We build machine-tending cells for small machine shops. Many of them want one machine that moves between lathes and mills instead of a fixed robot at each: a six-axis collaborative arm on a guided vehicle.

1. Volume: 60 a year. Build cost at most €40,000; tooling for the whole machine at most €25,000. We are a machine builder with a metalworking shop, and two fitters do all the assembly.
2. Handle 10 kg at the tool face, gripper included, anywhere within reach. With the tool pointing down and its face 1,000 mm above the floor, reach 1,050 mm from the arm's vertical axis.
3. Return to a taught point within ±0.2 mm while parked, without floor anchors or outriggers.
4. Turn round in an aisle of 1,700 mm. Width at most 820 mm, deck height 480 mm, mass 320 kg.
5. Follow the magnetic tape already laid, in both directions, at 0.8 m/s or more, and cross sills of 6 mm.
6. Run 5 hours on a 48 V battery at a mean draw of 500 W. Charge at a dock or from a plug.
7. Tool face to ISO 9409-1-50-4-M6, with an eight-pin M8 socket for 24 V, 0.6 A. A stop must not make the gripper drop its part.
8. The arm must also fit our fixed pedestals: four M8 and two 8 mm dowels, all on a 170 mm circle. The bolts are 90° apart; the dowels are opposite each other, 15° from a bolt.
9. People walk nearby. The vehicle must stop before it reaches a person in its path; safety functions to PL d. Emergency stops at front and rear.
10. If power fails, the arm holds its load and the vehicle can be pushed away.
11. Arm sealed to IP54. The deck is wiped daily, so no cable may cross it.
12. Battery and main electrics must come out with the arm in place.

# The design

## What the arm and floor must carry

I choose links of 612 and 572.3 mm and a wrist offset of 115.7 mm. The shoulder axis stands 561 mm above the floor. With the tool face at 1,000 mm, the wrist is 531 mm above the shoulder, so the reach is √(1184² − 531²) + 116 = 1,174 mm.

Stretched level, the payload alone asks 10 × 9.81 × 1.3 = 128 N m of the shoulder. The links about double that, to an estimated 260 N m. The elbow sees about 115 N m. A free-standing vehicle has to resist the same moments.

## Make the arm, and choose its gears

| Choice | Option | Result |
|---|---|---|
| Arm | Buy complete | Likely to take most of the €40,000 |
| | Build from catalogue reducers and motors | Chosen; three joint sizes serve six axes |
| Gear | Planetary, 3 arcmin play | 1.1 mm at 1,300 mm reach; fails ±0.2 mm |
| | Hollow strain wave, 100:1 | Chosen; cables pass through it |

Base and shoulder use size 32, the elbow size 25, the wrists size 17. With 65 % efficiency assumed:

- Shoulder: 4.3 × 100 × 0.65 = 280 N m, against 260.
- Elbow: 2.4 × 100 × 0.65 = 156 N m, against 115.
- Wrist: the motor gives 32 N m and the reducer is rated for 24. The payload asks 10 × 9.81 × 0.148 = 14.5 N m, plus the wrist's own weight.

The shoulder reducer is rated for 137 N m and peaks at 333, so a level, loaded arm exceeds its rating. The elbow's rating of 67 is exceeded too. The 147 mm reducer already fills a 152 mm housing, and a larger one would need larger, heavier housings. I accept this and have the controller limit a cycle's mean torque to 216 N m at the shoulder and 108 at the elbow. Will the buyer accept that limit on cycles that keep moving 10 kg at full stretch? If not, the shoulder needs the next reducer size, and the elbow a high-torque unit of its own size, good for about 108 × 1.3 = 140 N m. A larger one there would weigh 2.3 kg more and leave the shoulder's brake no margin.

An 18-bit encoder on each output resolves 2π × 1300 / 262,144 = 0.03 mm at full reach.

## Holding a load without power

A solenoid holds a pin up. When power drops, a spring pushes it between the spokes of a star wheel on the motor shaft. The wheel is clamped between friction facings, so it slips before the gear passes its emergency-stop limit, 647 N m at the shoulder. In the shoulder that is 220 N × 2 faces × 0.4 × 0.020 m = 3.5 N m, against 2.6 needed. With friction of 0.35 and springs a tenth weak, 2.8 remains. That is little for a load near people, so the controller tests this brake against its motor at every start and refuses work below 2.8 N m.

The brakes must also slip before the vehicle tips or twists. With friction of 0.45 and springs a tenth strong the shoulder's would hold to 540 × 0.45 / 0.4 × 1.1 = 668 N m, but the ballasted vehicle lifts at 615. So each one is measured at assembly and has to slip below 3.5 × 615 / 540 = 4.0 N m. The elbow's could likewise hold to 270 × 0.45 / 0.4 × 1.1 = 334 N m, over the 284 that its gear bears in an emergency stop. It is measured too and has to slip below 1.75 × 284 / 270 = 1.8 N m. A wrist's could hold to 90 × 0.45 / 0.4 × 1.1 = 111 N m, over its gear's 110, so it has to be measured as well and slip below 0.6 × 110 / 90 = 0.7 N m. In the base, a spring of 110 N would hold to 270 N m, while the parked tyres resist about 170. Its spring is therefore 0.4 mm thick instead of 0.5 and presses with 48 N. It slips at 270 × 48 / 110 = 118 N m, or at 146 with the same strong friction and spring.

## Turning in the aisle, gripping over sills

| Layout | At the brief's limits |
|---|---|
| Steered front wheel, fixed rear axle | Turns about its rear axle, so the nose swings out 1,220 mm; from mid-aisle there are 850 |
| Central drive wheels fixed to the frame, four castors | A 6 mm sill under the front castors lifts the drive wheels 3 mm |
| Central drive wheels on sprung arms | Grips, but the preload must be relieved before service |
| Central drive wheels on rockers | Chosen |

Each rocker carries a 200 mm drive wheel at its nose and a rear castor at its tail. Their levers share the load, so the drive wheels stay loaded over a sill without springs. The body still stands on four points, two front castors and two pivots, so on a twisted floor one front castor can go light. Stops allow about 3° each way.

Wheel loads, ballast included, are about 665 N on a drive wheel, 425 on a front castor and 445 on a rear one. With friction of 0.6 the tyres pull about 690 N after load transfer. Two rear castors on a 6 mm sill ask 2 × 445 × 23.7/44 = 480 N. To climb it themselves the drive wheels need 665 × 0.034 = 23 N m each. Each gearmotor gives 34 N m, or 340 N at the tyre. At 3,000 rpm and 30:1 the vehicle could do 1.05 m/s; I limit it to 1.

## A stiff path from arm to floor

The foot stands on an 8 mm adapter plate that passes through the deck to a 15 mm bridge welded into the frame. The deck carries none of the arm's load. If the shoulder is forced against its brake at 540 N m, the worst-placed M8, on the diagonal, sees 540 / 0.17 = 3.2 kN. Against the strongest brake allowed, which slips at 615, it sees 615 / 0.17 = 3.6 kN.

Without ballast the vehicle weighs about 283 kg and lifts at 550 N m of roll, barely more than those 540. So three steel plates of 10 kg each hang under the floor plate, between the rockers' pivots. Their 295 N lie at least 0.22 m inside the line over which the vehicle tips, and raise lift-off to 550 + 295 × 0.22 = 615 N m.

The upper tube is 108 × 5 mm. The forearm can be 85 × 2.5 mm: 98 N at its wrist end bends it 98 × 572³ / (3 × 69,000 × 552,000) = 0.16 mm.

## What the shop makes

Tooling money and 60 machines a year settle most of this.

| Pieces | Material | Process and what it asks |
|---|---|---|
| Six joint housings, elbow fitting | A356 | Sand cast from four patterns, one core each, then milled; 420 a year are too few for dies |
| Seven caps, screen pocket | PA12 | Nylon powder printing; no moulds |
| Link tubes and their flanges | 6061 | Sawn and turned, welded; fits cut afterwards |
| Foot, tool flange, motor shells, output flanges | 6061 | Turned, drilled |
| Rotor shafts | 7075 | Turned, drilled |
| Star wheels | C45 | Laser cut, hardened, ground |
| Frame | S235, 40 × 40 × 3 tube and plate | Sawn, laser cut, welded; arm seat faced and pivots reamed last |
| Deck | S235, 4 mm | Laser cut, bent |
| Ballast plates | S235, 20 mm | Laser cut, drilled |
| Covers / skirts | DC01 / S355, 2 mm | Laser cut; nose rolled |

Reducers, frameless motors, gearmotors, castors, battery, scanners and controllers are bought.

## Power and cables

Fifteen cells of 3.2 V and 60 Ah hold 2.88 kWh, which is 5.8 h at 500 W. The arm's plug sits under its foot, in and below the bridge's bore, so the deck stays clear. Power and bus run from board to board through an 18 mm bore in the three larger joints and 15 mm in the wrists.

A separate control rail lives through a stop and keeps the gripper supplied. A backup supply with its own cells releases the wheel brakes.

## People in the aisle

A safety scanner looks out at each end. With 0.1 s to react and 2 m/s² of braking, a stop from 1 m/s takes 0.10 + 0.25 = 0.35 m, inside a 0.60 m field. Onto the dock the vehicle creeps at 0.1 m/s. Were the field muted there, only the switching edges would be left, and they have to touch a person first. So a field of 0.15 m stays live: the stop takes 0.01 m, and 0.10 m allows for the scanner's error. The dock's contacts reach 0.35 m out of its face, above the field. The vehicle's own contacts lie 0.13 m inside its edge, so 0.22 m stay free in front of the dock. It drives only with the arm at its safe home.

## Assembly and service

The fitters pin the bare rockers into the welded frame, then add ballast, battery tray, gearmotors and wheels. Electrics, castors, end walls, bumpers, nose and deck follow. Joints are built on the bench and coupled into the arm, which goes onto its foot before battery, rear cover and side covers close the vehicle.

The battery slides out to the left after ten cover screws and two of its own. The main electrical plate leaves through the rear opening.

## Check against the brief

| Target | Verdict |
|---|---|
| €40,000, tooling €25,000 | Not costed; served by the arm built in-house, shared joints, sand casting and printed caps; quotes, and the hours two fitters need for 60 a year, have to be worked out before release |
| 10 kg | Motor torque met on paper at elbow and wrists; not shown at the shoulder, where 280 N m is only 8 % over an estimated 260, so the links' moment and the gear's efficiency must be measured first; missed for a cycle that keeps moving at full stretch, which asks 260 N m of the shoulder against a mean limit of 216, and 115 of the elbow against 108; a still hold turns no gear and stays under the peaks of 333 and 157; reducer life to be tested |
| Reach 1,050 mm | Met, 1,174 mm |
| ±0.2 mm parked | To be tested, on its tyres; the rockers' 1.2 mm of end play lets the body shift sideways and must first be shimmed down |
| No anchors | To be tested; estimated lift-off at 615 N m in roll and 625 in pitch, against 260; the tyres resist about 170 N m of twist, against the 137 that the controller allows the base |
| Aisle 1,700 mm | Met as drawn, sweeps 1,475 mm; scanners at the corners will widen this, to be checked |
| Width, deck height | Met as drawn, 744 mm over screw heads and 432 mm over plugs; to see along the flanks the scanners must stand out of them, and there are 38 mm a side for that, to be checked |
| 320 kg | To be weighed; the parts come to 314 kg, 30 of them ballast, and cables add about 4; the next reducer size would not fit in the 2 kg left, so weight would have to come off elsewhere |
| Tape both ways, 0.8 m/s | Speed met, 1 m/s; tape following to be tested |
| 6 mm sills | Met on paper, 480 of the gearmotors' 680 N |
| 5 h, dock and plug | 5.8 h from nominal capacity, to be tested; 5 h take 87 % of it, so the pack must be replaced before it wears below that; both charging inlets fitted |
| Tool face and supply | Met as drawn, four M6 on 50 mm, 63 mm spigot, eight-pin M8 socket for 0.6 A; grip through a stop to be tested |
| Pedestals | Hole pattern met, all on 170 mm with the dowels 15° from a bolt; each needs a central opening for the 30 mm socket and its plug, to be checked |
| Stopping, PL d | On paper 0.35 m along the path and 0.01 m at the dock, each inside its field, to be validated; missed at the flanks in a turn, where it creeps at 0.1 m/s and can touch a person |
| Emergency stops | Met, one in front and two behind |
| Power failure | To be tested; shoulder brake margin is 2.8 against 2.6 N m, which rests on the estimated 260. The force to push the vehicle, its wheel brakes released, is to be measured. Without the battery the tool socket is dead, so the gripper must hold its part by itself |
| IP54 | To be tested |
| Clear deck | Met, the arm's cable comes up under its foot |
| Battery and electrics out | Met for the battery and the main electrical plate; to be tested for the units on the floor plate, whose screws are driven from above, under the deck; the deck also covers the bridge's driver holes over the brake chopper's screws, so an angle driver must reach them all from the open sides |

These weak spots remain:

- The base brake slips at 118 N m to spare the tyres, so after a power failure in mid-swing the arm swings on further. How far is to be tested, and the base's speed limited to suit.
- The shoulder brake's upper limit of 4.0 N m rests on a lift-off that is only estimated. That has to be measured on the first vehicle, and the limit set below it.
- Joint travel is limited by software alone. Hard stops or safety-rated limits aren't in the model yet and must be added before release.
- Arm contact is inferred from motor current, which has yet to be shown to reach PL d. Until it is, the scanners must stop the arm before anyone comes within its reach, which they can do all round only from the corners named below. Whether their 3 m fields leave the arm time enough to stop is still to be checked.
- The flanks have no scanner or edge, so turns on the spot are made at 0.1 m/s. The scanners must move to opposite corners, where each sees an end and a flank; whether their fields fit a turn in the aisle has to be worked out.
- The battery weighs 33 kg and needs a lift table.

## Blind at its flanks

The model that follows still has its scanners in the middle of each end, and the reducers chosen above. The move to the corners, the limits on joint travel and the costing hold up its release; the reducers wait for the buyer's answer.

design.py (build123d, millimetres) builds the pieces and their assembly, and ends with product, the parts list, where each made piece names the folder of its shop programs. Its other words: bodies: what moves as one, the first standing still; joins: how the copies of a body hold; joints: a tree, each at 0 in the pose drawn; stops: copies that meet at the end of a range; couples: gears, screws, belts and cables; rolls: how it runs on the floor; cables: drawn only; order: each copy with the way it comes from, and how far; show: about six seconds of the product at work; along: threaded on before the wire is fixed; yearly: how many are made in a year; spec: the ratings, loads, sizes and flows of such a product; drives: what moves each axis; tools: tool points with their payload. Part 1 of 4:

FILE: design.py
"""Mobile manipulator: a six-axis collaborative arm for 10 kg on a low guided vehicle."""

import math
from collections import defaultdict
from functools import cache

from build123d import *


class Sizes:
    """A named set of sizes."""

    def __init__(self, **sizes):
        self.__dict__.update(sizes)


# ---------------------------------------------------------------- threads and screws
PITCH = {2: 0.4, 2.5: 0.45, 3: 0.5, 4: 0.7, 5: 0.8, 6: 1, 8: 1.25, 10: 1.5, 12: 1.75, 16: 2}
CLEAR = {2: 2.4, 2.5: 2.9, 3: 3.4, 4: 4.5, 5: 5.5, 6: 6.6, 8: 9, 10: 11}
CAP_HEAD = {2: (3.8, 1.5), 2.5: (4.5, 2), 3: (5.5, 2.5), 4: (7, 3), 5: (8.5, 4), 6: (10, 5), 8: (13, 6)}  # ISO 4762: head, key
BUTTON_HEAD = {3: (5.7, 2), 4: (7.6, 2.5), 5: (9.5, 3), 10: (17.5, 6)}  # ISO 7380: head, key
SUNK_HEAD, SUNK_BELOW = 2.24, 0.2  # ISO 10642: head in diameters; how far it lies under the face
SLIP, BOND, DOWEL_PRESS = 0.06, 0.05, 0.02  # play of a pilot and of a bonded seat, and the press of a dowel, on the diameter
RIVET_NUT = {4: Sizes(hole=6, head=6.9, neck=4.7, l=10.5, thread=4.5), 5: Sizes(hole=7, head=7.9, neck=5.6, l=12.5, thread=5.5)}  # reduced head, for sheet to 3

# ---------------------------------------------------------------- arm: links and pose
SHOULDER_HEIGHT, UPPER_ARM, FOREARM = 127.3, 612, 572.3
FOREARM_SHIFT = 127.8  # from the upper arm's plane back to the forearm's
POSE = Sizes(base=6, shoulder=10, elbow=85, wrist_1=-85, wrist_2=-55, wrist_3=180)
SEAM = 2  # between a housing and the link that it turns

# Couplings: a spigot in a bored branch, held by radial screws under a band.
WIDE = Sizes(name="Large", d=150, bore=140, depth=12, rim=8, n=20, m=4, screw=12, inset=6, band=11, stretch=1.8)
MIDDLE = Sizes(name="Medium", d=118, bore=108, depth=12, rim=8, n=10, m=4, screw=12, inset=6, band=11, stretch=1.3)
SLIM = Sizes(name="Forearm", d=106, bore=96, depth=12, rim=8, n=10, m=4, screw=12, inset=6, band=11, stretch=1.2)
NARROW = Sizes(name="Small", d=88, bore=80, depth=9, rim=8, n=8, m=3, screw=10, inset=4.5, band=8.5, stretch=1.1)
BAND_T = 1  # a band stands proud; its bore is made smaller than the housing by its stretch, so that it still grips when warm
CLOCK = Sizes(d=4, l=8, sunk=5, hole=5.5, inset=3.5, slot=(4.05, 6), shelf=5.5)  # a dowel lets each coupling and each motor shell go together one way only

# Hollow strain wave units with crossed roller bearing, 100 to 1, in their catalogue sizes
# N m: rated for life at full speed, limit for starts and stops, limit for an emergency stop, and the bearing's tilting moment
RATIO = 100
GEAR_32 = Sizes(size=32, d=147, length=65.5, flange=11, pcd=132, n=12, m=5, screw=25, body=115, depth=32.5, rise=25, bore=36, shaft=44, out_d=97, out_pcd=72, out_n=12, out_m=5, out_screw=16,
                in_d=54, in_pcd=45, in_m=4, in_screw=20, in_well=8, rated=137, peak=333, momentary=647, tilting=580, grams=(3060, 900, 400))
GEAR_25 = Sizes(size=25, d=115, length=55.5, flange=9, pcd=102, n=12, m=4, screw=20, body=90, depth=27.5, rise=21, bore=29, shaft=35, out_d=76, out_pcd=57, out_n=12, out_m=4, out_screw=16,
                in_d=42, in_pcd=35.5, in_m=3, in_screw=20, in_well=6, rated=67, peak=157, momentary=284, tilting=258, grams=(1428, 420, 200))
GEAR_17 = Sizes(size=17, d=84, length=56.5, flange=7, pcd=74, n=12, m=3, screw=16, body=64, depth=28.5, rise=20, bore=19, shaft=24, out_d=54, out_pcd=40, out_n=12, out_m=3, out_screw=10,
                in_d=32, in_pcd=25.5, in_m=3, in_screw=12, in_well=5, rated=24, peak=54, momentary=110, tilting=124, grams=(680, 200, 120))
GEAR_PROUD, SHAFT_PROUD, IN_THREAD, SMALL_HEAD = 3, 1, 4.5, 4.5  # the output stands out of the body, the hollow shaft out of the output; head of the wrists' input screws

# Frameless motors, each with a thermistor in its winding
MOTOR_115 = Sizes(d=115, stack=25, coil=6.5, gap_d=87, bore=72, rim=2.8, slots=24, poles=28, lead=2.6, torque=4.3, rpm=2000, grams=(549, 370, 367))
MOTOR_85 = Sizes(d=85, stack=23, coil=5.5, gap_d=63, bore=51, rim=2.2, slots=18, poles=20, lead=2.6, torque=2.4, rpm=3000, grams=(291, 170, 191))
MOTOR_60 = Sizes(d=60, stack=10, coil=4.5, gap_d=43, bore=33, rim=1.8, slots=18, poles=20, lead=1.6, torque=0.5, rpm=4000, grams=(68, 70, 54))
AIR_GAP, MAGNET_OVER, COIL_ROOM, ROTOR_STOP = 0.6, 2, (2, 1.5), 1.5

# What stands behind the motor: bearing, brake, encoders and board
# The mouths of the board's sockets lie at these radii; trunk_row and motor_row: where their wires lie across them.
BIG = Sizes(name="Large", shaft=25, flats=23.4, bearing="6805", bearing_d=37, ring_d=28.8, groove=23.9, clip=(4.4, 3, 4.2), disc=(39.6, 25.5, 0.5, 1.3, 110), discs=2, facing=(44, 36), shim=35,
            tube=20, guide="6704", guide_d=27, guide_ring=22.4, star=26, spokes=6, posts=39,
            board=47, bushing=22, branch_socket=32, tube_socket=25, motor_socket=32, signal_socket=41, brake_socket=41, trunk_row=(-6, -1, 9.5), motor_row=3.5, drop=52.5, wire=3.2)
LITTLE = Sizes(name="Small", shaft=20, flats=18.8, bearing="6804", bearing_d=32, ring_d=23.8, groove=19, clip=(4, 2.6, 3.6), disc=(34.6, 20.4, 0.4, 1.1, 61), discs=1, facing=(27, 21), shim=28,
               tube=17, guide="6703", guide_d=23, guide_ring=19, star=22, spokes=4, posts=27,
               board=36.5, bushing=18, branch_socket=24, tube_socket=21.5, motor_socket=31, signal_socket=31, brake_socket=32.5, trunk_row=(-3, 0, 3), motor_row=3.96, drop=39.3, wire=2.4)
BEARING_W, END_WALL = 7, 8.5
# The reducer locates the rotor shaft. The rear bearing is pressed on it (k5), finds its own place short of the shell's shoulder, and is held there by a retainer that a puller breaks.
JOURNAL_PRESS, BEARING_BOND, BEARING_FLOAT = 0.01, 0.03, 0.3
CABLE_TUBE = Sizes(wall=1, play=0.01, root=6.3, room=0.5)  # ground so much under the guide bearing's bore; how deep it sits in the output flange; room in the rotor shaft
# A thin ball bearing, in a hub on the rotor shaft's end, centres the cable tube just under the output encoder's ring; the tube's end floats in it.
# The retainer at the tube's root cures with that bearing in place, so the tube stands in it free of side load.
GUIDE = Sizes(z=13.5, w=4, pilot=3, screw_z=11.3)  # the bearing's seat and width; the optical ring's pilot is so much larger than it
# heights above the motor shell's end wall
BRAKE_PLATE = Sizes(z=0.5, t=1.2, play=0.2, flats_z=0)  # the lower one lies on a circlip of its own, clear of the bearing and its grease
FACING_T, STAR_T, SHIM_T, CLIP_T, CLIP_SLOT = 0.5, 2.8, 0.5, 1.2, 1.3
STAR_Z = BRAKE_PLATE.z + BRAKE_PLATE.t + FACING_T
DISC_Z = STAR_Z + STAR_T + FACING_T + BRAKE_PLATE.t
SHAFT_END_Z, MOTOR_RING_Z, OUTPUT_RING_Z, RING_T, HUB_T, BOARD_Z, BOARD_T = 13, 14.5, 18, 1.5, 3, 25, 2
SPOKE_W, SPOKE_L, RING_INSET, RING_FIT = 4, 3.8, 4, 0.02
SET_SCREW = Sizes(m=2, l=4, hub=8, angles=(150, 210))  # the first bears on a flat of the rotor shaft, the second on the cable tube; both hubs come off again
# Brake: nested disc springs (outside, bore, thickness, free height, newtons) clamp the ground star wheel between the bonded facings of two plates, which the shaft's two flats drive.
# The springs' force is flat within a tenth from 0.35 to 0.8 of deflection, and shims under the circlip take up wear.
# With dry friction of 0.4 the shoulder slips at 3.5 N m, the elbow at 1.75, the base at 0.77, a wrist at 0.6. The level, loaded arm asks 2.6 of the shoulder and 1.15 of the elbow through a gear without loss:
# with friction of 0.35 and springs a tenth weak they still hold 2.8 and 1.4. Driven back, shoulder, elbow, base and wrist slip at 540, 270, 118 and 90 N m, under what the reducers bear in an emergency stop. Shoulder and elbow are measured at assembly and have to slip below 4.0 and 1.8 N m.
DISC_CONE = 0.3
BASE_SPRING = Sizes(t=0.4, free=1.1, newtons=48)  # thinner than the others, so that the base slips before the parked tyres do


def clip_z(rear):
    """Underside of the brake's upper circlip."""
    return DISC_Z + rear.discs * rear.disc[2] + DISC_CONE + SHIM_T


# The hardened pin runs in the shell's end wall, which takes the spokes' blow; the solenoid only lifts it. With the cap off, a finger can lift it too.
BRAKE_PIN = Sizes(out=3, shank=4, play=0.03, shank_l=8, collar=(5, 2), head=(11, 5.5), head_z=6, stroke=4, cup=(4.5, 4), cross=(1.5, 10), cross_z=9.5)
SOLENOID = Sizes(z=16, l=20, w=11, h=12, axis=6.3, plunger=4, depth=14, holes=(5, 15), thread=2)
SOLENOID_BRACKET = Sizes(t=1.5, x=(-3, 4), h=34.5, foot=20.5, holes=(12.5, 17.5), notch=(6.2, 10.5, 6.4))
READER = Sizes(l=10, w=15.5, foot=5, mast=2.8, nose=8, holes=[(5.5, -5.5), (5.5, 5.5)], lead=7)
WALL_THREAD, THERMISTOR_HOLE = 5, 6
POST_ANGLES, BRAKE_ANGLE, READER_ANGLES, LEAD_ANGLE, THERMISTOR_ANGLE = (35, 170, 300), 147, (199, 238), 275, 325
TRUNK_ANGLE, BRAKE_SOCKET_ANGLE, BOARD_TURN = 82, 115, LEAD_ANGLE - 270  # all sockets lie on top of the board, the motor's on its -y
PEG = Sizes(back=4.6, branch=4.7, tube=7.7, d=3)  # the two locating pegs of a lying Micro-Fit socket: behind its mouth, and apart on the eight-way and the ten-way one
ROW_PITCH, BUS_BACK = 3.3, 6  # the trunk's three wires apart; on the large board bus and control rail have a socket of their own, set back
BUSHING = Sizes(wall=2, lip=1.5, t=2)
CABLE_TIE = Sizes(w=2.5, t=1, span=14, h=5.3, hole=3.2, gap=1.8)  # holds the trunk to the board, so that it twists in the tube and not at its plug

FLANGE_WEB, FLANGE_RIM, COLLAR_H, WEAR_T, MEDIUM_HUB = 9, 3, 8.5, 1.5, 30  # output flange
RIM_RELIEF = 0.3  # the elbow's flange bears on its pilot's face alone, where the screws clamp; its rim stands clear of the fitting
# A thin lip seal without spring is pressed into each housing. Its greased lip runs on the output flange's turned, hard-anodised collar, and drags about 0.5, 0.3 and 0.15 N m
SEAL = Sizes(over=1, section=4, w=4, depth=5.5, wall=0.8, press=0.2, grip=0.3)  # larger than the reducer by over; press and grip are on the diameter
CAP_WALL, CAP_INSET, BOSS_D, BOSS_H, SPOT_D, WELL_D = 2.5, 7.5, 7.4, 10, 10, 6.2
CAP_SCREW_SEAT, CAP_THREAD = 3, 6.5
GASKET = Sizes(t=2, gap=1.35, inset=0.25)  # closed-cell foam under each cap, squeezed by a third; the cap's wells set the gap


class Joint(Sizes):
    """One size of joint. z runs along its axis from the branch's centre line toward the cap, x along the branch."""

    def __init__(self, **sizes):
        super().__init__(**sizes)
        gear, motor = self.gear, self.motor
        self.end_z = SEAM - self.out
        self.face_z = self.face - self.out  # the reducer's output face
        self.seat_z = self.face_z + gear.rise  # its flange
        self.shelf_z = self.seat_z + self.shell_flange  # the housing's tapped shelf
        self.input_z = self.face_z - SHAFT_PROUD + gear.length
        self.stack_z = self.seat_z + gear.depth + COIL_ROOM[0] + motor.coil
        self.hub_z = self.stack_z + motor.stack + MAGNET_OVER + ROTOR_STOP
        self.wall_z = self.stack_z + motor.stack + motor.coil + COIL_ROOM[1]
        self.back_z = self.wall_z + END_WALL
        self.skirt_bore, self.seal_d = gear.d + 0.6, gear.d + SEAL.over
        self.collar_d = self.seal_d - 2 * SEAL.section
        self.thread = gear.screw - gear.flange - self.shell_flange + 1
        self.shelf_t = self.thread + 3
        self.lead_r = (motor.d / 2 - motor.rim + motor.gap_d / 2 + 1.3) / 2  # the middle of the coils


LARGE = Joint(name="Large", d=152, wall=4, out=86, reach=90, blend=3, rim=78.5, slope=19, top=91, crown=12, screws=(45, 135, 225, 315), branch=WIDE, output=WIDE,
              gear=GEAR_32, motor=MOTOR_115, rear=BIG, face=6, shell_flange=4, sleeve=121, shell=121, lead_hole=14)
MEDIUM = Joint(name="Medium", d=120, wall=4, out=67, reach=74, blend=3, rim=62.5, slope=12, top=72, crown=9, screws=(45, 135, 225, 315), branch=MIDDLE, output=None,
               gear=GEAR_25, motor=MOTOR_85, rear=BIG, face=2, shell_flange=3, sleeve=95, shell=90, lead_hole=14)
SMALL = Joint(name="Small", d=90, wall=4, out=59, reach=56.7, blend=3, rim=47.5, slope=13, top=62, crown=10, screws=(60, 180, 300), branch=NARROW, output=NARROW,
              gear=GEAR_17, motor=MOTOR_60, rear=LITTLE, face=0, shell_flange=3, sleeve=68, shell=66, lead_hole=8)
BRAKE_DISCS = {"shoulder": 2}  # the others have one; in base and elbow a shim takes the place of the second
ELBOW = Sizes(name="Elbow", d=MEDIUM.d, wall=4, end_z=MEDIUM.out - FOREARM_SHIFT, reach=74, blend=3, rim=57, slope=0, top=68, crown=5, screws=MEDIUM.screws, branch=SLIM,
              web=9, spot=9, pilot=70, pilot_h=3, bore=36)

UPPER_TUBE, FORE_TUBE = Sizes(d=108, wall=5), Sizes(d=85, wall=2.5)
TUBE_COLLAR, TUBE_NECK, TUBE_STUB = 4, 22, 8
UPPER_TUBE.length = UPPER_ARM - LARGE.reach - MEDIUM.reach - 2 * TUBE_NECK
FORE_TUBE.length = round(FOREARM - ELBOW.reach - SMALL.reach - 2 * TUBE_NECK, 1)

# Foot: four M8 on a circle of 170, two dowels of 8, one of them in a slot
FOOT = Sizes(d=190, flats=166, flange=8, h=SHOULDER_HEIGHT - LARGE.out, pcd=170, hole=8.5, dowel=8, dowel_play=0.02, slot=10, dowel_angle=30, room=134, floor=6, gland_z=19.5)
ARM_SOCKET = Sizes(m=25, pitch=1.5, inside=10, collar=(30, 5), barrel=(23, 22), plug=28, grip=10, elbow_z=-66, elbow_l=45)  # M23 power connector in the foot's floor
ADAPTER_T = 8
# Tool face: ISO 9409-1-50-4-M6
TOOL = Sizes(h=92.2 - SMALL.out, spigot=63, spigot_h=6.2, recess=31.5, recess_h=6, pcd=50, m=6, thread=8, pin=6, pin_h=6, room=68, room_h=20, socket_z=15.6, small=(4, 5, 38, 14))
TOOL_BOARD = Sizes(d=65, t=1.6, z=19, ledge=52, pcd=58, start=60, inlet=15, outlet=26)

# ---------------------------------------------------------------- vehicle: x aft, origin on the floor under the first axis
HALF_WIDTH, SKIN, BEND_R = 370, 2, 2
EDGE_BREAK = 0.3  # cut edges that a hand meets are chamfered so much before coating, and are drawn square
DECK = Sizes(z=430, t=4, front=-590, rear=575, lip_z=373, corner=8, plug=(458, 145), plug_d=25, group_x=195, group=(38, 36), pin_x=12)
WAIST_Z, HEM_Z = 200, 35  # where the white covers end, and the grey ones
TUBE, TUBE_T, TUBE_R = 40, 3, 5  # frame tube
SKIRT_Y = HALF_WIDTH - SKIN  # the skirts lie between frame and side panels
FRAME_Y, FRAME_END, MID_POST_X, DRIVE_RAILS_X = SKIRT_Y - SKIN, 558, 255, (-75, 130)
RAIL_Y, END_X = FRAME_Y - TUBE / 2, FRAME_END - TUBE / 2
LOWER_Z, UPPER_Z = WAIST_Z + TUBE / 2, DECK.z - DECK.t - TUBE / 2
CROSS_L, POST_L = 2 * (FRAME_Y - TUBE), UPPER_Z - LOWER_Z - TUBE
BRIDGE = Sizes(l=2 * MID_POST_X - TUBE, w=220, t=15, bore=50, seat=200, faced=0.5, access=16)
LUG = Sizes(w=50, t=25, nose=25, m=16, well=(27, 6))  # under each deck plug, for an eye bolt DIN 580 M16 of 700 kg
LUG.root = FRAME_END - TUBE - DECK.plug[0]
FLOOR = Sizes(t=6, z=WAIST_Z - 6, x=524, y=333, well=(68, 265), hatch=(-400, -130, 286), end_hole=485, motor_hole=(88, 70), grommet=30)
MUDGUARD = Sizes(y=258, top=220, l=DRIVE_RAILS_X[1] - DRIVE_RAILS_X[0] - TUBE)  # shuts a wheel well off from the electrics

PANEL = Sizes(seam=-552, drop_top=262, drop_foot=170, drop_z=80, upper_z=350, mid_x=265, low=(155, 100), spacer=12)
SKIRT = Sizes(toe=615, toe_z=120, end=602, knee_z=147, strip_z=232, bay=(210, 433), bay_r=20)
END = Sizes(y=361, foot_z=117, flange_x=527, flange_y=280, screws_y=(-150, 0, 150), ear_y=296, ear_z=194, ear_angle=49, ear=54, ear_tip=0.35, ear_leg=8, window=(180, 28, 138), tongue=(110, 24))
BUMPER = Sizes(t=3, top=115, tab=570, corner=618, angle=17, r=1190, screw_x=588, screws_z=(58, 96), plug=(22, 92), edge_z=56, edge=(24, 36), edge_screws=(-13, 0, 13), lead_angle=7)
BUMPER.peak = BUMPER.corner + FRAME_Y * math.tan(math.radians(BUMPER.angle))
BUMPER.centre = BUMPER.peak - BUMPER.r / math.cos(math.radians(BUMPER.angle))
# Only the scanner's head stands over the bumper's shelf; its body hangs under it and reaches back through the end wall
SCANNER = Sizes(x=638, d=50, h=46, corner=8, neck=14, body=(80, 80, 42), back=14, holes=33, thread=11, play=1)
SCANNER.body_z = BUMPER.top - BUMPER.t - SCANNER.body[2] / 2
TAPE = Sizes(w=210, h=40, t=24, z=44, holes=80)
NOSE = Sizes(front=-668, top=372, knee_x=-564, facet=25, facet_l=59, cheek=72, radii=(20, 62, 220), screw_l=19, screws_z=(240, 350), window=(276, 132, 288), block_t=20, thread=13, shelf_t=3)
CONTROL = Sizes(w=304, h=152, z=288, screws=(290, 138), window=(150, 108), window_z=296, big=[(108, 330), (108, 254)], small=[(-104, 276), (-104, 312)])
SCREEN = Sizes(w=136, h=94, bezel=5, glass=(110, 70), body=(114, 82, 30), holes=(126, 70), tilt=11, sink=18, wall=2.5)
STOP_AT, BEACON_AT = (-626, -190), (-628, 140)
REAR = Sizes(screws_z=(265, 365), fan=(170, 313), fan_size=120, fan_holes=105, isolator=(-200, 320), charger=(-40, 290), stop_y=295, row_z=355)
REAR_ROW = {"Aerial": -130, "Charging socket": -70, "Pendant socket": 50}  # between the two rear stop buttons

# Running gear
WHEEL = Sizes(d=200, w=50, y=298, rim=170, web=8, pilot=44, pcd=72, n=6)
GEARMOTOR = Sizes(d=100, gear_l=85, motor=80, motor_l=115, pilot=68, pcd=84, shaft=25, collar=32, stub=14, shaft_l=40, key=(8, 7, 32))
HUB = Sizes(l=41, flange=96, flange_t=10, flange_z=24)
SWING = Sizes(y=250, t=12, nose=56, reach=50, gap=2.5, travel=3, tail=37, tip=12, boss=60, bush=(44, 30, 52, 2), bush_press=0.06, bush_play=0.1, end_play=1.2)
PIVOT = Sizes(x=245, z=146, d=40, head=100, head_t=10, pcd=82, bore=34, bore_l=40, hangers=(209, 349), hanger_t=12, neck=60)  # its head shows in the bay
SWING.boss_l = PIVOT.hangers[1] - PIVOT.hangers[0] - PIVOT.hanger_t - 2 * SWING.bush[3] - SWING.end_play
# With the ballast a drive wheel has 665 N, a front castor 425 and a rear one 445. With friction of 0.6 the tyres pull or brake with 690 N or more, over 2 m/s2, and no castor is left with under 250 N; a sill of 8 asks 670 N at most.
# Standing or braking, the body lifts at 615 N m of roll with its castors trailing inward, and at 625 N m over the pivots: twice the loaded arm at full reach, and more than the shoulder's brake, measured at assembly, can pass.
# With that arm out to one side, the parked tyres resist 170 N m about the upright.
TIE = Sizes(x=405, z=108, d=48, wall=3, y=343, t=6, w=54)  # shows in the bay
CASTOR = Sizes(x=522, y=262, plate=(85, 100, 3), holes=(60, 80), hub=44, axle=10, t=3, race=64, race_h=11)
FRONT_CASTOR = Sizes(name="Castor", d=125, w=37, h=155, trail=38, kg=200, grams=(304, 430, 358))
REAR_CASTOR = Sizes(name="Rear castor", d=100, w=32, h=135, trail=36, kg=150, grams=(304, 380, 230))  # smaller, so that it rises clear of the bumper
CASTOR_SEAT, CASTOR_PAD = Sizes(l=90, w=132, t=8, r=20), Sizes(l=82, w=104, t=8)
BRACKET = Sizes(t=12, y=130, root=(470, 164), knee=590, end=649, deep=26, screws=(616, 638), thread=11)  # carries the bumper from the floor plate
# The battery is a drawer: with the left side cover off and two screws out, it pulls out sideways, off its socket.
BATTERY = Sizes(x=-265, size=(280, 538, 140), front=-290, plate=2, ear=(153, 175), ear_size=(18, 26), handle=(120, 30, 10))
TRAY = Sizes(t=2, z=48, w=288, flange=28, screws=(320, 200), lug_t=8, back=(250, 3, 120))
BALLAST = Sizes(x=219, l=174, w=370, t=20, n=3, screws=(104, 224), relief=8)  # a stack of plates under the floor plate, between the pivots
BATTERY_SOCKET = Sizes(z=130, nose=(80, 30, 23), body=(80, 30, 100), top=205, ears=(120, 20, 4), holes=104, pole=8, pin=12, load=30, charge=15)

# Bought electrics: width, depth, height and place, whose third number turns it. A driver comes down on each screw past the upper rails, or through the bridge
PLATE = Sizes(x=397, l=234, w=640, z=WAIST_Z + 10, feet=(214, 620), middle=28, flange=20)
EAR = 14
UNITS = {
    "Arm controller": Sizes(size=(200, 230, 110), at=[(397, 172)], screws=4, grams=6000, sold="arm controller, 48 V DC, 1 kW peak, with separate logic supply, safety inputs and safe home output"),
    "Vehicle computer": Sizes(size=(100, 150, 60), at=[(345, -130)], screws=2, grams=1600, sold="fanless vehicle computer 24 V 40 W, CAN, Ethernet, wireless"),
    "Safety controller": Sizes(size=(90, 90, 100), at=[(460, -100)], screws=2, grams=700, sold="two-channel safety controller 24 V 8 W, with speed monitoring and field selection"),
    "Converter": Sizes(size=(90, 100, 45), at=[(460, -230)], screws=2, grams=900, sold="DC converter 48 V to 24 V 10 A, fused"),
    "Contactor": Sizes(size=(46, 50, 70), at=[(325, -266), (380, -266), (192, 158, 90)], screws=2, grams=450, sold="DC contactor 48 V 100 A with auxiliary contact, coil 24 V"),
    "Wheel drive": Sizes(size=(90, 110, 40), at=[(28, -205, 90), (28, 205, 90)], screws=2, grams=750, sold="servo drive 48 V 15 A, 45 A peak, logic supply 24 V, brake output with release input, safe torque off and safe speed"),
    "Main fuse": Sizes(size=(40, 70, 35), at=[(173, -270)], screws=2, grams=150, sold="bolt-down fuse 58 V 80 A in its holder"),
    "Control fuses": Sizes(size=(40, 40, 35), at=[(173, -185)], screws=2, grams=80, sold="fuse block 58 V with two fuses, 7.5 A and 3 A"),
    "Busbar block": Sizes(size=(80, 110, 45), at=[(195, 253)], screws=2, grams=500, sold="two-pole distribution block 125 A with branch fuses"),
    "Brake chopper": Sizes(size=(90, 150, 50), at=[(205, 0)], screws=2, grams=900, sold="braking chopper 48 V with its resistor of 1.5 ohm, cuts in at 57 V, 2 kW peak, with thermal cut-out"),
    "Precharge relay": Sizes(size=(40, 60, 40), at=[(215, -195)], screws=2, grams=150, sold="precharge relay 48 V with its resistor of 22 ohm, coil 24 V"),
    "Backup supply": Sizes(size=(80, 150, 70), at=[(-474, -225)], screws=2, grams=1700, sold="DC backup supply 24 V 5 A with its own protected cells of 1.2 Ah and thermistor"),
    "Brake relay": Sizes(size=(40, 60, 50), at=[(-470, -75)], screws=2, grams=100, sold="two-pole relay 24 V 6 A with blocking diodes"),
    "Signal terminal": Sizes(size=(100, 40, 35), at=[(-465, 75), (400, 0)], screws=2, grams=250, sold="sensor and signal distributor 24 V, ten keyed sockets"),
}


# ---------------------------------------------------------------- features that many pieces share
UP = (Align.CENTER, Align.CENTER, Align.MIN)
DOWN = (Align.CENTER, Align.CENTER, Align.MAX)


def polar(r, degrees):
    return r * math.cos(math.radians(degrees)), r * math.sin(math.radians(degrees))


def ring(d, n, z=0, start=0):
    """Places on a bolt circle."""
    return [Pos(*polar(d / 2, start + k * 360 / n), z) for k in range(n)]


def grid(dx, dy, z=0):
    """Places at the corners of a rectangle."""
    return [Pos(x, y, z) for x in (-dx / 2, dx / 2) for y in (-dy / 2, dy / 2)]


def radial(d, coupling):
    """Places of a coupling's screws on the diameter d, looking outward; its joint face is z = 0."""
    return [Rot(0, 0, (k + 0.5) * 360 / coupling.n) * Pos(d / 2, 0, -coupling.inset) * Rot(0, 90, 0) for k in range(coupling.n)]


def clocking(c):
    """Place of a coupling's dowel on its spigot, looking outward."""
    return Pos(c.bore / 2, 0, -CLOCK.inset) * Rot(0, 90, 0)


def outline(corners):
    """A face through corners (x, y); a third number is the corner's radius, or its chamfer if negative."""
    points, ends = [Vector(*c[:2]) for c in corners], []
    for k, corner in enumerate(corners):
        p, size = points[k], corner[2] if len(corner) > 2 else 0
        back, on = (points[k - 1] - p).normalized(), (points[(k + 1) % len(points)] - p).normalized()
        half = math.radians(back.get_angle(on)) / 2
        leg = size / math.tan(half) if size > 0 else -size
        ends.append((p + back * leg, p + (back + on).normalized() * (size / math.sin(half) - size) if size > 0 else None, p + on * leg))
    edges = []
    for (a, middle, b), following in zip(ends, ends[1:] + ends[:1]):
        if (b - a).length > 1e-6:
            edges.append(Edge.make_line(a, b) if middle is None else Edge.make_three_point_arc(a, middle, b))
        if (following[0] - b).length > 1e-6:
            edges.append(Edge.make_line(b, following[0]))
    face = Face(Wire(edges))
    return face if face.normal_at().Z > 0 else -face


def beside(corners, t):
    """The open line that runs t to the left of the corners, its radii following."""
    points = [Vector(*c[:2]) for c in corners]
    ways = [(b - a).normalized() for a, b in zip(points, points[1:])]
    line = []
    for corner, p, a, b in zip(corners, points, ways[:1] + ways, ways + ways[-1:]):
        q = p + Vector(-a.Y - b.Y, a.X + b.X) * (t / (1 + a.dot(b)))
        line.append((q.X, q.Y, corner[2] - math.copysign(t, a.cross(b).Z)) if len(corner) > 2 else (q.X, q.Y))
    return line


def bent(corners, t):
    """Section of a bent sheet: one of its faces runs through the corners, the metal lies to the left."""
    return outline(corners + beside(corners, t)[::-1])


def turn(section):
    revolve(Plane.XZ * section, Axis.Z)


def disc(d, low, high, mode=Mode.ADD):
    with Locations((0, 0, low)):
        Cylinder(d / 2, high - low, align=UP, mode=mode)


def drill(places, d, depth):
    with Locations(*places):
        Cylinder(d / 2, depth, align=DOWN, mode=Mode.SUBTRACT)


def tap(places, m, depth):
    """Blind threads; the drill goes two pitches further."""
    drill(places, m, depth)
    drill(places, m - PITCH[m], depth + 2 * PITCH[m])


def blind(places, d, depth):
    """Holes that end in the drill's point."""
    with Locations(*places):
        add(Solid.revolve(Plane.XZ * outline([(0, 0), (0, -depth - 0.3 * d), (d / 2, -depth), (d / 2, 0)]), 360, Axis.Z), mode=Mode.SUBTRACT)


def countersink(places, m, depth):
    head, r = SUNK_HEAD * m / 2 + SUNK_BELOW, CLEAR[m] / 2
    section = outline([(0, -depth), (r, -depth), (r, r - head), (head + 0.5, 0.5), (0, 0.5)])
    with Locations(*places):
        add(Solid.revolve(Plane.XZ * section, 360, Axis.Z).rotate(Axis.Z, 40), mode=Mode.SUBTRACT)


def nut_holes(places, m, depth):
    """Holes for rivet nuts, broken just enough to take the head flush."""
    r, head = RIVET_NUT[m].hole / 2, RIVET_NUT[m].head / 2
    section = outline([(0, -depth), (r, -depth), (r, r - head), (head, 0), (0, 0)])
    with Locations(*places):
        add(Solid.revolve(Plane.XZ * section, 360, Axis.Z), mode=Mode.SUBTRACT)


def clocking_slot(face, c):
    """Through the wall of a coupling's socket; the band covers it."""
    with Locations(face * Pos(c.bore / 2 - 1, 0, 0)):
        Box((c.d - c.bore) / 2 + 2, *CLOCK.slot, align=(Align.MIN, Align.CENTER, Align.MAX), mode=Mode.SUBTRACT)


def oval(a, b):
    """Four arcs that follow an ellipse with these half axes."""
    if a - b < 0.01:
        return Face(Wire.make_circle(a))
    chord = math.hypot(a, b)
    tight = (chord**2 - (a - b) * chord) / (2 * a)
    x, y = a - tight + tight * b / chord, tight * a / chord
    ends = [(x, -y), (a, 0), (x, y), (0, b), (-x, y), (-a, 0), (-x, -y), (0, -b), (x, -y)]
    return Face(Wire([Edge.make_three_point_arc(*ends[k:k + 3]) for k in range(0, 8, 2)]))


def pierce(points, d):
    """Holes in a sketch."""
    with Locations(*points):
        Circle(d / 2, mode=Mode.SUBTRACT)


@cache
def make_ring(d, bore, h):
    with BuildPart() as part:
        disc(d, 0, h)
        Hole(bore / 2)
    return part.part


FLIP = Rot(180, 0, 0)
ALONG_X = Rot(0, 90, 0)


# ---------------------------------------------------------------- standard parts
def hex_socket(key, top, depth):
    extrude(Plane.XY.offset(top) * Face(Wire.make_polygon([polar(key / math.sqrt(3), 60 * k) for k in range(6)])), -depth, mode=Mode.SUBTRACT)


@cache
def make_cap_screw(m, length, head=None):
    head, key = head or CAP_HEAD[m][0], CAP_HEAD[m][1]
    with BuildPart() as screw:
        turn(outline([(0, -length), (m / 2, -length, -0.12 * m), (m / 2, 0), (head / 2, 0), (head / 2, m, -0.1 * m), (0, m)]))
        hex_socket(key, m, 0.55 * m)
    return screw.part


@cache
def make_button_screw(m, length):
    head, key = BUTTON_HEAD[m]
    with BuildPart() as screw:
        turn(outline([(0, -length), (m / 2, -length, -0.12 * m), (m / 2, 0), (head / 2, 0), (head / 2, 0.1 * m), (0.44 * head, 0.25 * m), (0.65 * key, 0.55 * m), (0, 0.55 * m)]))
        hex_socket(key, 0.55 * m, 0.35 * m)
    return screw.part


@cache
def make_countersunk_screw(m, length):
    head = SUNK_HEAD * m
    with BuildPart() as screw:
        turn(outline([(0, -length), (m / 2, -length, -0.12 * m), (m / 2, (m - head) / 2), (head / 2, 0), (0, 0)]))
        hex_socket(0.64 * m, 0, 0.4 * m)
    return screw.part


@cache
def make_set_screw(m, length):
    with BuildPart() as screw:
        turn(outline([(0, -length), (m / 2, -length, -0.12 * m), (m / 2, 0), (0, 0)]))
        hex_socket(m / 2, 0, 0.75 * m)
    return screw.part


@cache
def make_rivet_nut(m):
    n = RIVET_NUT[m]
    with BuildPart() as nut:
        turn(outline([(n.neck / 2, 0), (n.head / 2, 0), (n.hole / 2, (n.hole - n.head) / 2), (n.hole / 2, -n.l, -0.4), (m / 2, -n.l), (m / 2, n.thread - n.l), (n.neck / 2, n.thread - n.l)]))
    return nut.part


@cache
def make_standoff(m, length, flats, stud):
    with BuildPart() as standoff:
        with BuildSketch():
            RegularPolygon(flats / 2, 6, major_radius=False)
        extrude(amount=length)
        disc(m, -stud, 0)
        drill([Pos(0, 0, length)], m, 2 * m)
    return standoff.part


@cache
def make_dowel(d, length):
    with BuildPart() as dowel:
        turn(outline([(0, 0), (d / 2, 0, -d / 10), (d / 2, length, -d / 10), (0, length)]))  # ISO 2338
    return dowel.part


def make_spring_pin(d, length):
    # Drawn closed, as it sits in its hole
    return make_ring(d + DOWEL_PRESS, 0.6 * d, length)


@cache
def make_hole_plug(d, panel):
    with BuildPart() as plug:
        turn(outline([(0, 0), (d / 2 - 1.4, 0), (d / 2 - 1.4, -panel - 5), (d / 2 - 0.5, -panel - 5), (d / 2 + 0.4, -panel - 0.7), (d / 2 - 0.05, -panel - 0.05),
                      (d / 2 - 0.05, 0), (d / 2 + 2, 0), (d / 2 + 2, 1.5, -0.8), (0, 1.5)]))
        with Locations((0, 0, -1)):
            with PolarLocations(d / 2, 6):
                Box(5, 2, panel + 5, align=DOWN, mode=Mode.SUBTRACT)  # slots between the fingers
    return plug.part


# ---------------------------------------------------------------- arm: castings and caps
def branch_frame(j):
    """The branch's joint face, z pointing out of it."""
    return Pos(j.reach, 0, 0) * ALONG_X


def rim_plane(j):
    """The slanted cut that the cap sits on; it is highest over the branch."""
    return Plane(Pos(j.d / 2, 0, j.rim) * Rot(0, -j.slope, 0))


def cap_seats(j):
    """Tops of the bosses that take the cap's screws, a little under the rim."""
    spots = [polar(j.d / 2 - CAP_INSET, a) for a in j.screws]
    return [Pos(x, y, round(j.rim - (j.d / 2 - x + SPOT_D / 2) * math.tan(math.radians(j.slope)) - 1.5, 1)) for x, y in spots]


@cache
def tee_skin(j, over=8):
    """Barrel and branch with their blend, running past the three machined faces."""
    with BuildPart() as tee:
        with Locations(Rot(0, 0, 180)):
            disc(j.d, j.end_z - over, j.rim + over)
        with Locations(ALONG_X):
            Cylinder(j.branch.d / 2, j.reach + over, align=UP)
        fillet([e for e in tee.edges() if e.geom_type not in (GeomType.CIRCLE, GeomType.LINE)], j.blend)
    return tee.part


def barrel_section(j, stock, over):
    """Half section of the room along the axis; with stock, as it is cast."""
    inner, low, high = j.d / 2 - j.wall, j.end_z - over, j.rim + over
    if j is ELBOW:
        web = j.end_z + j.web + 1
        return outline([(0, low), (j.bore / 2 - stock, low), (j.bore / 2 - stock, web), (inner, web, 3), (inner, high), (0, high)])
    skirt, seat, back = j.skirt_bore / 2 - stock, j.sleeve / 2 - stock, j.shelf_z + j.shelf_t
    lip, floor = j.seal_d / 2, j.end_z + SEAL.depth
    mouth = [(skirt, low)] if stock else [(lip + 0.5, low), (lip + 0.5, j.end_z), (lip, j.end_z + 0.5), (lip, floor), (skirt, floor)]
    return outline([(0, low), *mouth, (skirt, j.shelf_z - stock, 1.5 * stock), (seat, j.shelf_z - stock, 0 if stock else -0.5), (seat, back), (j.sleeve / 2 + 1, back), (inner, back + 6, 4), (inner, high), (0, high)])


@cache
def tee_room(j, stock=0, over=10):
    """All that is hollow in a housing; with stock, its sand core."""
    c, bottom = j.branch, j.reach - j.branch.depth - 1
    with BuildPart() as room:
        with Locations(ALONG_X):
            Cylinder(c.bore / 2 + 0.5, bottom, align=UP)
        if j is not ELBOW:  # the shelf for the reducer runs on through the branch
            split(bisect_by=Plane.XY.offset(j.shelf_z + j.shelf_t + 7))
        with Locations(Pos(bottom, 0, 0) * ALONG_X):
            Cylinder(c.bore / 2 - stock, c.depth + 1 + over, align=UP)
        revolve(Plane.XZ.rotated((0, 0, 180)) * barrel_section(j, stock, over), Axis.Z)
        for seat, angle in zip(cap_seats(j), j.screws):
            with Locations(seat * Pos(0, 0, -BOSS_H) * Rot(0, 0, angle)):
                Cylinder(BOSS_D / 2, BOSS_H + stock / 2, align=UP, mode=Mode.SUBTRACT)
                Box(j.wall + 1, BOSS_D, BOSS_H + stock / 2, align=(Align.MIN, Align.CENTER, Align.MIN), mode=Mode.SUBTRACT)
    return room.part


def tee(j):
    """What the joint housings and the elbow fitting have in common."""
    add(tee_skin(j))
    split(bisect_by=Plane.XY.offset(j.end_z))
    split(bisect_by=Plane.YZ.offset(j.reach), keep=Keep.BOTTOM)
    split(bisect_by=rim_plane(j), keep=Keep.BOTTOM)
    add(tee_room(j), mode=Mode.SUBTRACT)
    with Locations(branch_frame(j)):
        Cone(j.branch.bore / 2 - 0.1, j.branch.bore / 2 + 0.5, 0.6, align=DOWN, mode=Mode.SUBTRACT)
    countersink([branch_frame(j) * at for at in radial(j.branch.d, j.branch)], j.branch.m, (j.branch.d - j.branch.bore) / 2 + 1)
    clocking_slot(branch_frame(j), j.branch)
    with Locations(*cap_seats(j)):
        Cylinder(SPOT_D / 2, BOSS_H, align=UP, mode=Mode.SUBTRACT)
    tap(cap_seats(j), 3, CAP_THREAD)


def shell_dowel(j):
    """On the housing's shelf, looking toward the seam."""
    return Pos(-(j.sleeve + j.gear.d) / 4, 0, j.shelf_z) * FLIP


@cache
def make_housing(j):
    with BuildPart() as housing:
        tee(j)
        tap([at * FLIP for at in ring(j.gear.pcd, j.gear.n, j.shelf_z, 15)], j.gear.m, j.thread)
        drill([shell_dowel(j)], CLOCK.d - DOWEL_PRESS, CLOCK.shelf)
    return housing.part


@cache
def make_elbow_fitting():
    gear = MEDIUM.gear
    with BuildPart() as fitting:
        tee(ELBOW)
        disc(ELBOW.pilot, ELBOW.end_z, ELBOW.end_z + ELBOW.pilot_h, Mode.SUBTRACT)
        seats = ring(gear.out_pcd, gear.out_n, ELBOW.end_z + ELBOW.web)
        drill(seats, CLEAR[gear.out_m], ELBOW.web)
        drill([at * FLIP for at in seats], ELBOW.spot, 2)
    return fitting.part


@cache
def make_cap(j):
    r, low = j.d / 2, j.rim - j.d
    with BuildPart() as dome:
        turn(outline([(0, low), (r, low), (r, j.top, j.crown), (0, j.top)]))
    with BuildPart() as cap:
        add(dome.part)
        revolve(Plane.XZ * outline([(0, low), (r - CAP_WALL, low), (r - CAP_WALL, j.top - CAP_WALL, j.crown - CAP_WALL), (0, j.top - CAP_WALL)]), Axis.Z, mode=Mode.SUBTRACT)
        split(bisect_by=rim_plane(j).offset(GASKET.gap))
        with Locations(*cap_seats(j)):
            Cylinder(WELL_D / 2 + 1.3, j.top, align=UP)  # wells for the screws
        add(dome.part, mode=Mode.INTERSECT)
        drill([at * Pos(0, 0, CAP_SCREW_SEAT) * FLIP for at in cap_seats(j)], WELL_D, j.top)
        drill([at * FLIP for at in cap_seats(j)], CLEAR[3], j.top)
    return cap.part


def gasket_seat(j):
    return Pos(0, 0, j.rim - j.d / 2 * math.tan(math.radians(j.slope))) * Rot(0, -j.slope, 0)


@cache
def make_gasket(j):
    r, stretch = j.d / 2 - GASKET.inset, 1 / math.cos(math.radians(j.slope))
    with BuildPart() as gasket:
        with BuildSketch():
            add(oval(r * stretch, r))
            add(oval((r - CAP_WALL) * stretch, r - CAP_WALL), mode=Mode.SUBTRACT)
        extrude(amount=GASKET.t)
    return gasket.part


# ---------------------------------------------------------------- arm: turned pieces
def spigot(c, stock=0):
    """Corners of a coupling's spigot, from its inside round to its root."""
    r = (c.bore - SLIP) / 2 + stock
    return [(c.bore / 2 - c.rim, -c.depth, -1), (r, -c.depth, -0.8 - stock), (r, -stock)]


def socket(c, z):
    """Corners of a coupling's socket with its joint face at z, from its outside round to its floor."""
    return [(c.d / 2, z, -0.3), (c.bore / 2, z, -0.5), (c.bore / 2, z - c.depth - 1)]


def tube_flange_section(c, tube, stock=0):
    """With stock, as it is welded in."""
    r, collar = tube.d / 2, c.d / 2 + BAND_T
    inner = min(r - tube.wall - 3, c.bore / 2 - c.rim)
    flare = [(collar, TUBE_COLLAR, 1.5), (r, TUBE_NECK / 2 + 1, 10)] if collar - r > 5 else [(collar, TUBE_COLLAR), (r, TUBE_COLLAR + 4)]
    throat = [(inner, TUBE_NECK / 2 - 4), (c.bore / 2 - c.rim, -2)] if inner < c.bore / 2 - c.rim else []
    return outline([*spigot(c, stock), (collar, -stock, -0.3 - stock), *flare, (r, TUBE_NECK), (r - tube.wall - 0.1, TUBE_NECK), (r - tube.wall - 0.1, TUBE_NECK + TUBE_STUB, -0.8),
                    (inner, TUBE_NECK + TUBE_STUB, -0.5), *throat])


@cache
def make_tube_flange(c, tube):
    with BuildPart() as flange:
        turn(tube_flange_section(c, tube))
        drill(radial(c.bore, c), c.m, c.rim + 0.5)
        blind([clocking(c)], CLOCK.d - DOWEL_PRESS, CLOCK.hole)
    return flange.part


@cache
def make_link_tube(tube):
    return make_ring(tube.d, tube.d - 2 * tube.wall, tube.length)


@cache
def make_band(c):
    return make_ring(c.d + 2 * BAND_T, c.d - c.stretch, c.band)


def foot_section():
    bore = (ARM_SOCKET.m - ARM_SOCKET.pitch) / 2
    return outline([(bore, 0, -0.5), (FOOT.d / 2, 0, -0.5), (FOOT.d / 2, FOOT.flange, -0.8), (WIDE.d / 2, FOOT.flange, 1.5), *socket(WIDE, FOOT.h),
                    (FOOT.room / 2, FOOT.h - WIDE.depth - 1), (FOOT.room / 2, FOOT.floor, 3), (bore, FOOT.floor, -0.5)])


def foot_bolts(z):
    return ring(FOOT.pcd, 4, z, 45)


def foot_dowels(z):
    return ring(FOOT.pcd, 2, z, FOOT.dowel_angle)


FOOT_GLAND = Pos(-WIDE.d / 2, 0, FOOT.gland_z) * Rot(0, -90, 0)


@cache
def make_foot():
    with BuildPart() as foot:
        turn(foot_section())
        Box(FOOT.flats, FOOT.flats, FOOT.h, align=UP, mode=Mode.INTERSECT)
        drill(foot_bolts(FOOT.flange), FOOT.hole, FOOT.flange)
        drill(foot_dowels(FOOT.flange)[:1], FOOT.dowel + FOOT.dowel_play, FOOT.flange)
        with BuildSketch():
            with Locations(foot_dowels(0)[1]):
                SlotOverall(FOOT.slot, FOOT.dowel + FOOT.dowel_play, FOOT.dowel_angle)
        extrude(amount=FOOT.flange, mode=Mode.SUBTRACT)
        drill([Pos(0, 0, FOOT.floor)], ARM_SOCKET.m, FOOT.floor)
        clocking_slot(Pos(0, 0, FOOT.h), WIDE)
        countersink([Pos(0, 0, FOOT.h) * at for at in radial(WIDE.d, WIDE)], WIDE.m, 6)
        drill([FOOT_GLAND], 12, 10)
    return foot.part


def tool_flange_section():
    """Joint face at z = 0, tool face at -h."""
    shoulder = TOOL.spigot_h - TOOL.h
    return outline([(0, TOOL.recess_h - TOOL.h), (TOOL.recess / 2, TOOL.recess_h - TOOL.h), (TOOL.recess / 2, -TOOL.h, -0.5), (TOOL.spigot / 2, -TOOL.h, -0.5), (TOOL.spigot / 2, shoulder),
                    (SMALL.d / 2, shoulder, 2), (SMALL.d / 2, -NARROW.band - 0.2), (NARROW.d / 2, -NARROW.band - 0.2), *socket(NARROW, 0), (TOOL.room / 2, -NARROW.depth - 1),
                    (TOOL.room / 2, -TOOL_BOARD.z), (TOOL_BOARD.ledge / 2, -TOOL_BOARD.z), (TOOL_BOARD.ledge / 2, -TOOL.room_h), (0, -TOOL.room_h)])


TOOL_SOCKET = Pos(SMALL.d / 2, 0, -TOOL.socket_z) * ALONG_X
TOOL_SMALL_HOLES = [Pos(*polar(TOOL.small[2], s * TOOL.small[3]), TOOL.spigot_h - TOOL.h) * FLIP for s in (-1, 1)]
TOOL_BOARD_SCREWS = ring(TOOL_BOARD.pcd, 3, -TOOL_BOARD.z, TOOL_BOARD.start)


@cache
def make_tool_flange():
    with BuildPart() as flange:
        turn(tool_flange_section())
        tap([at * FLIP for at in ring(TOOL.pcd, 4, -TOOL.h, 45)], TOOL.m, TOOL.thread)
        drill([Pos(TOOL.pcd / 2, 0, -TOOL.h) * FLIP], TOOL.pin, TOOL.pin_h)
        tap(TOOL_SMALL_HOLES, *TOOL.small[:2])
        tap(TOOL_BOARD_SCREWS, 2.5, WALL_THREAD)
        countersink(radial(NARROW.d, NARROW), NARROW.m, 5)
        clocking_slot(Pos(), NARROW)
        drill([TOOL_SOCKET], 8, 12)
    return flange.part


def output_flange_section(j):
    gear, face, under = j.gear, j.face, j.face - FLANGE_WEB
    edge, collar, seat, bore = j.skirt_bore / 2 - 0.2, j.collar_d / 2, (j.rear.tube - CABLE_TUBE.play + BOND) / 2, j.rear.tube / 2 - CABLE_TUBE.wall
    pilot, rim, relief = (ELBOW.pilot - SLIP) / 2, face + GEAR_PROUD - 0.5, face - SHAFT_PROUD - 0.5
    rim_under = 0 if j.output else RIM_RELIEF
    if not j.output:
        below = [(MEDIUM_HUB / 2, under, -0.5), (MEDIUM_HUB / 2, -ELBOW.pilot_h), (pilot, -ELBOW.pilot_h, -0.5), (pilot, rim_under)]
    elif under > -j.output.depth:
        below = [(j.output.bore / 2 - j.output.rim, under), *spigot(j.output)]
    else:
        below = spigot(j.output)[1:]
    clear_of_body = [(gear.body / 2 + 0.5, COLLAR_H, -0.5), (gear.body / 2 + 0.5, rim)] if rim < COLLAR_H else []
    return outline([(bore, under, 0.8), *below, (edge, rim_under), (edge, FLANGE_RIM, -0.5), (collar, FLANGE_RIM),
                    (collar, COLLAR_H, -0.8), *clear_of_body, ((gear.out_d + SLIP) / 2, rim, -0.5), ((gear.out_d + SLIP) / 2, face), (gear.shaft / 2 + 0.5, face), (gear.shaft / 2 + 0.5, relief),
                    (seat, relief, -0.5), (seat, tube_root(j) + j.out), (bore, tube_root(j) + j.out)])


def output_screws(j):
    """Where their heads bear; the wrists' lie in counterbores."""
    return [at * FLIP for at in ring(j.gear.out_pcd, j.gear.out_n, j.face - FLANGE_WEB + j.gear.out_m * (j is SMALL))]


@cache
def make_output_flange(j):
    c = j.output
    with BuildPart() as flange:
        turn(output_flange_section(j))
        drill(ring(j.gear.out_pcd, j.gear.out_n, j.face), CLEAR[j.gear.out_m], FLANGE_WEB)
        if j is SMALL:
            drill([at * FLIP for at in output_screws(j)], 2 * j.gear.out_m, j.gear.out_m)
            tap(radial(c.bore, c), c.m, c.rim)
        elif c:
            drill(radial(c.bore, c), c.m, c.rim + 0.5)
        if c:
            blind([clocking(c)], CLOCK.d - DOWEL_PRESS, CLOCK.hole)
    return flange.part


def shell_section(j):
    gear, motor, step = j.gear, j.motor, j.seat_z + j.gear.depth + 1
    sleeve, stator, seat = (j.sleeve - SLIP) / 2, (motor.d + BOND) / 2, (j.rear.bearing_d + BEARING_BOND) / 2
    pilot, shoulder = (gear.body + SLIP) / 2 if gear.body > motor.d else stator, j.wall_z + BEARING_W + BEARING_FLOAT
    outside = [(sleeve, step + 3, -0.5), (j.shell / 2, step + 3), (j.shell / 2, j.back_z, -0.8)] if j.shell < j.sleeve else [(sleeve, j.back_z, -0.8)]
    return outline([(pilot, j.seat_z, -0.5), (gear.d / 2, j.seat_z, -0.3), (gear.d / 2, j.shelf_z, -0.3), (sleeve, j.shelf_z), *outside, (seat - 1.5, j.back_z, -0.3), (seat - 1.5, shoulder),
                    (seat, shoulder), (seat, j.wall_z, -0.5), (motor.d / 2 - 1.4, j.wall_z), (motor.d / 2 - 1.4, j.stack_z + motor.stack), (stator, j.stack_z + motor.stack),
                    *([(stator, step, -0.5), (pilot, step)] if pilot > stator else [])])


def reader_seat(j, angle):
    """Just outside the star wheel."""
    return Rot(0, 0, angle) * Pos(j.rear.star + 1, 0, j.back_z)

def brake_seat(j):
    """On the brake pin's axis."""
    return Rot(0, 0, BRAKE_ANGLE) * Pos(j.rear.star + BRAKE_PIN.out, 0, j.back_z)


def board_posts(j):
    return [Pos(*polar(j.rear.posts, a), j.back_z) for a in POST_ANGLES]


def sensor_screws(j):
    return [reader_seat(j, a) * Pos(*p) for a in READER_ANGLES for p in READER.holes] + [brake_seat(j) * Pos(0, -y) for y in SOLENOID_BRACKET.holes]


def lead_hole(j, angle, d):
    """Over the coils, and inside the shell's wall."""
    return Pos(*polar(min(j.lead_r, j.motor.d / 2 - 1.6 - d / 2), angle), j.back_z)


@cache
def make_motor_shell(j):
    with BuildPart() as shell:
        turn(shell_section(j))
        drill(ring(j.gear.pcd, j.gear.n, j.shelf_z, 15), CLEAR[j.gear.m], j.shell_flange)
        drill([shell_dowel(j) * FLIP], CLOCK.slot[0], j.shell_flange)
        drill(board_posts(j), 3, END_WALL)
        tap(sensor_screws(j), 2.5, WALL_THREAD)
        drill([brake_seat(j)], BRAKE_PIN.shank, END_WALL)
        for angle, d in ((LEAD_ANGLE, j.lead_hole), (THERMISTOR_ANGLE, THERMISTOR_HOLE)):
            drill([lead_hole(j, angle, d)], d, END_WALL)
    return shell.part


def rotor_shaft_section(j):
    rear, z = j.rear, j.input_z
    pilot, hub, r, bore = (j.gear.bore - SLIP) / 2, (j.motor.bore - BOND) / 2, (rear.shaft + JOURNAL_PRESS) / 2, (rear.tube + CABLE_TUBE.room) / 2
    stop, neck, end = j.motor.bore / 2 + ROTOR_STOP, r + 1.5, j.back_z + SHAFT_END_Z
    lows = (j.back_z + BRAKE_PLATE.z - CLIP_T, j.back_z + clip_z(rear) + CLIP_T - CLIP_SLOT)  # the springs press each circlip on the far side of its groove
    grooves = [corner for low in lows for corner in ((r, low), (rear.groove / 2, low), (rear.groove / 2, low + CLIP_SLOT), (r, low + CLIP_SLOT))]
    return outline([(bore, z - 2), (pilot, z - 2, -0.3), (pilot, z), (hub, z, -0.4), (hub, j.hub_z - ROTOR_STOP), (stop, j.hub_z - ROTOR_STOP), (stop, j.hub_z, -0.3), (neck, j.hub_z), (neck, j.wall_z),
                    (r, j.wall_z), *grooves, (r, end, -0.3), (bore, end, -0.2)])


def flats_seat(j):
    """Where the rotor shaft's flats end; x is square to them."""
    return Pos(0, 0, j.back_z + BRAKE_PLATE.flats_z) * Rot(0, 0, SET_SCREW.angles[0])


def input_screws(j):
    """Where their heads bear, in the rotor shaft's counterbores."""
    return ring(j.gear.in_pcd, 6, j.input_z + j.gear.in_screw - IN_THREAD + 0.5)


@cache
def make_rotor_shaft(j):
    with BuildPart() as shaft:
        turn(rotor_shaft_section(j))
        with Locations(flats_seat(j)):
            with PolarLocations(j.rear.flats / 2, 2):
                Box(j.rear.shaft, j.rear.shaft, SHAFT_END_Z - BRAKE_PLATE.flats_z, align=(Align.MIN, Align.CENTER, Align.MIN), mode=Mode.SUBTRACT)
        drill(input_screws(j), CLEAR[j.gear.in_m], j.gear.in_screw)
        drill([at * FLIP for at in input_screws(j)], j.gear.in_well, j.back_z - j.input_z)
    return shaft.part


def tube_root(j):
    return j.face_z - SHAFT_PROUD - 0.5 - CABLE_TUBE.root


def cable_tube_length(j):
    return j.back_z + OUTPUT_RING_Z + RING_T + HUB_T - tube_root(j)


def make_cable_tube(j):
    return make_ring(j.rear.tube - CABLE_TUBE.play, j.rear.tube - 2 * CABLE_TUBE.wall, cable_tube_length(j))


def guide_hub_section(rear):
    """It stands on the brake's upper circlip."""
    foot, top = clip_z(rear) + CLIP_T, GUIDE.z + GUIDE.w
    bore, outer, seat, pilot = (rear.shaft + JOURNAL_PRESS + RING_FIT) / 2, (rear.shaft + SET_SCREW.hub) / 2, (rear.guide_d + BEARING_BOND) / 2, (rear.guide_d + GUIDE.pilot) / 2
    return outline([(bore, foot, -0.3), (outer, foot, -0.3), (outer, MOTOR_RING_Z), (pilot, MOTOR_RING_Z), (pilot, top, -0.3), (seat, top, -0.3), (seat, GUIDE.z), (bore, GUIDE.z)])


def guide_hub_thread(rear):
    return set_screw_seat(rear.shaft, GUIDE.screw_z)


@cache
def make_guide_hub(rear):
    with BuildPart() as hub:
        turn(guide_hub_section(rear))
        drill([guide_hub_thread(rear)], SET_SCREW.m, SET_SCREW.hub)
    return hub.part


@cache
def make_wear_ring(j):
    return make_ring(j.d - 0.6, j.skirt_bore - 0.2, WEAR_T)


@cache
def make_brake_plate(rear):
    with BuildPart() as plate:
        with BuildSketch():
            Circle(rear.star - RING_INSET)
            with BuildSketch(mode=Mode.SUBTRACT):
                Circle((rear.shaft + BRAKE_PLATE.play) / 2)
                Rectangle(rear.flats + BRAKE_PLATE.play, 2 * rear.shaft, mode=Mode.INTERSECT)
        extrude(amount=BRAKE_PLATE.t)
    return plate.part


@cache
def make_star_wheel(rear, stock=0):
    with BuildPart() as star:
        with BuildSketch(Plane.XY.offset(-stock)):
            Circle(rear.star - SPOKE_L)
            with PolarLocations(rear.star - SPOKE_L, rear.spokes, 180 / rear.spokes):
                RectangleRounded(2 * SPOKE_L - 0.2, SPOKE_W, 1)
            pierce([(0, 0)], rear.shaft + 0.35)
        extrude(amount=STAR_T + 2 * stock)
    return star.part


def brake_pin_section(stock=0):
    """Drawn lifted, as it is while the arm has power; fallen, its collar lies on the end wall."""
    p = BRAKE_PIN
    shank, foot, top = (p.shank - p.play) / 2 + stock, p.head_z - p.collar[1], p.head_z + p.head[1]
    return outline([(0, foot - p.shank_l), (shank, foot - p.shank_l, -0.3 - stock), (shank, foot), (p.collar[0] / 2, foot), (p.collar[0] / 2, p.head_z), (p.head[0] / 2, p.head_z), (p.head[0] / 2, top, -0.3), (0, top)])


BRAKE_CUP = Pos(0, 0, BRAKE_PIN.head_z + BRAKE_PIN.head[1])
BRAKE_CROSS = Pos(BRAKE_PIN.head[0] / 2, 0, BRAKE_PIN.cross_z) * ALONG_X


@cache
def make_brake_pin():
    with BuildPart() as pin:
        turn(brake_pin_section())
        blind([BRAKE_CUP], *BRAKE_PIN.cup)
        drill([BRAKE_CROSS], BRAKE_PIN.cross[0], BRAKE_PIN.head[0])
    return pin.part


SOLENOID_SCREWS = [Pos(0, -SOLENOID.axis, SOLENOID.z + z) * Rot(90, 0, 0) for z in SOLENOID.holes]


@cache
def make_solenoid_bracket():
    b, back = SOLENOID_BRACKET, -SOLENOID.axis
    with BuildPart() as bracket:
        extrude(Plane.YZ.offset(b.x[0]) * bent([(-b.foot, 0), (back, 0, 2 * b.t), (back, b.h)], b.t), b.x[1] - b.x[0])
        drill([Pos(0, -y, b.t) for y in b.holes], CLEAR[2.5], b.t)
        drill([at * FLIP for at in SOLENOID_SCREWS], CLEAR[2], b.t)
    return bracket.part


def tie_seat(rear):
    """On top of the board, between the bushing and the trunk's plug."""
    return Rot(0, 0, TRUNK_ANGLE - BOARD_TURN) * Pos(rear.bushing / 2 + BUSHING.lip + CABLE_TIE.gap, 0, BOARD_T)


def board_pegs(rear):
    """The wrists' trunk sockets have two each."""
    sockets = [(rear.tube_socket + PEG.back, TRUNK_ANGLE, PEG.tube), (rear.branch_socket - PEG.back, 0, PEG.branch)] if rear is LITTLE else []
    return [tuple((Rot(0, 0, angle - BOARD_TURN) * Pos(r, s * apart / 2)).position)[:2] for r, angle, apart in sockets for s in (-1, 1)]
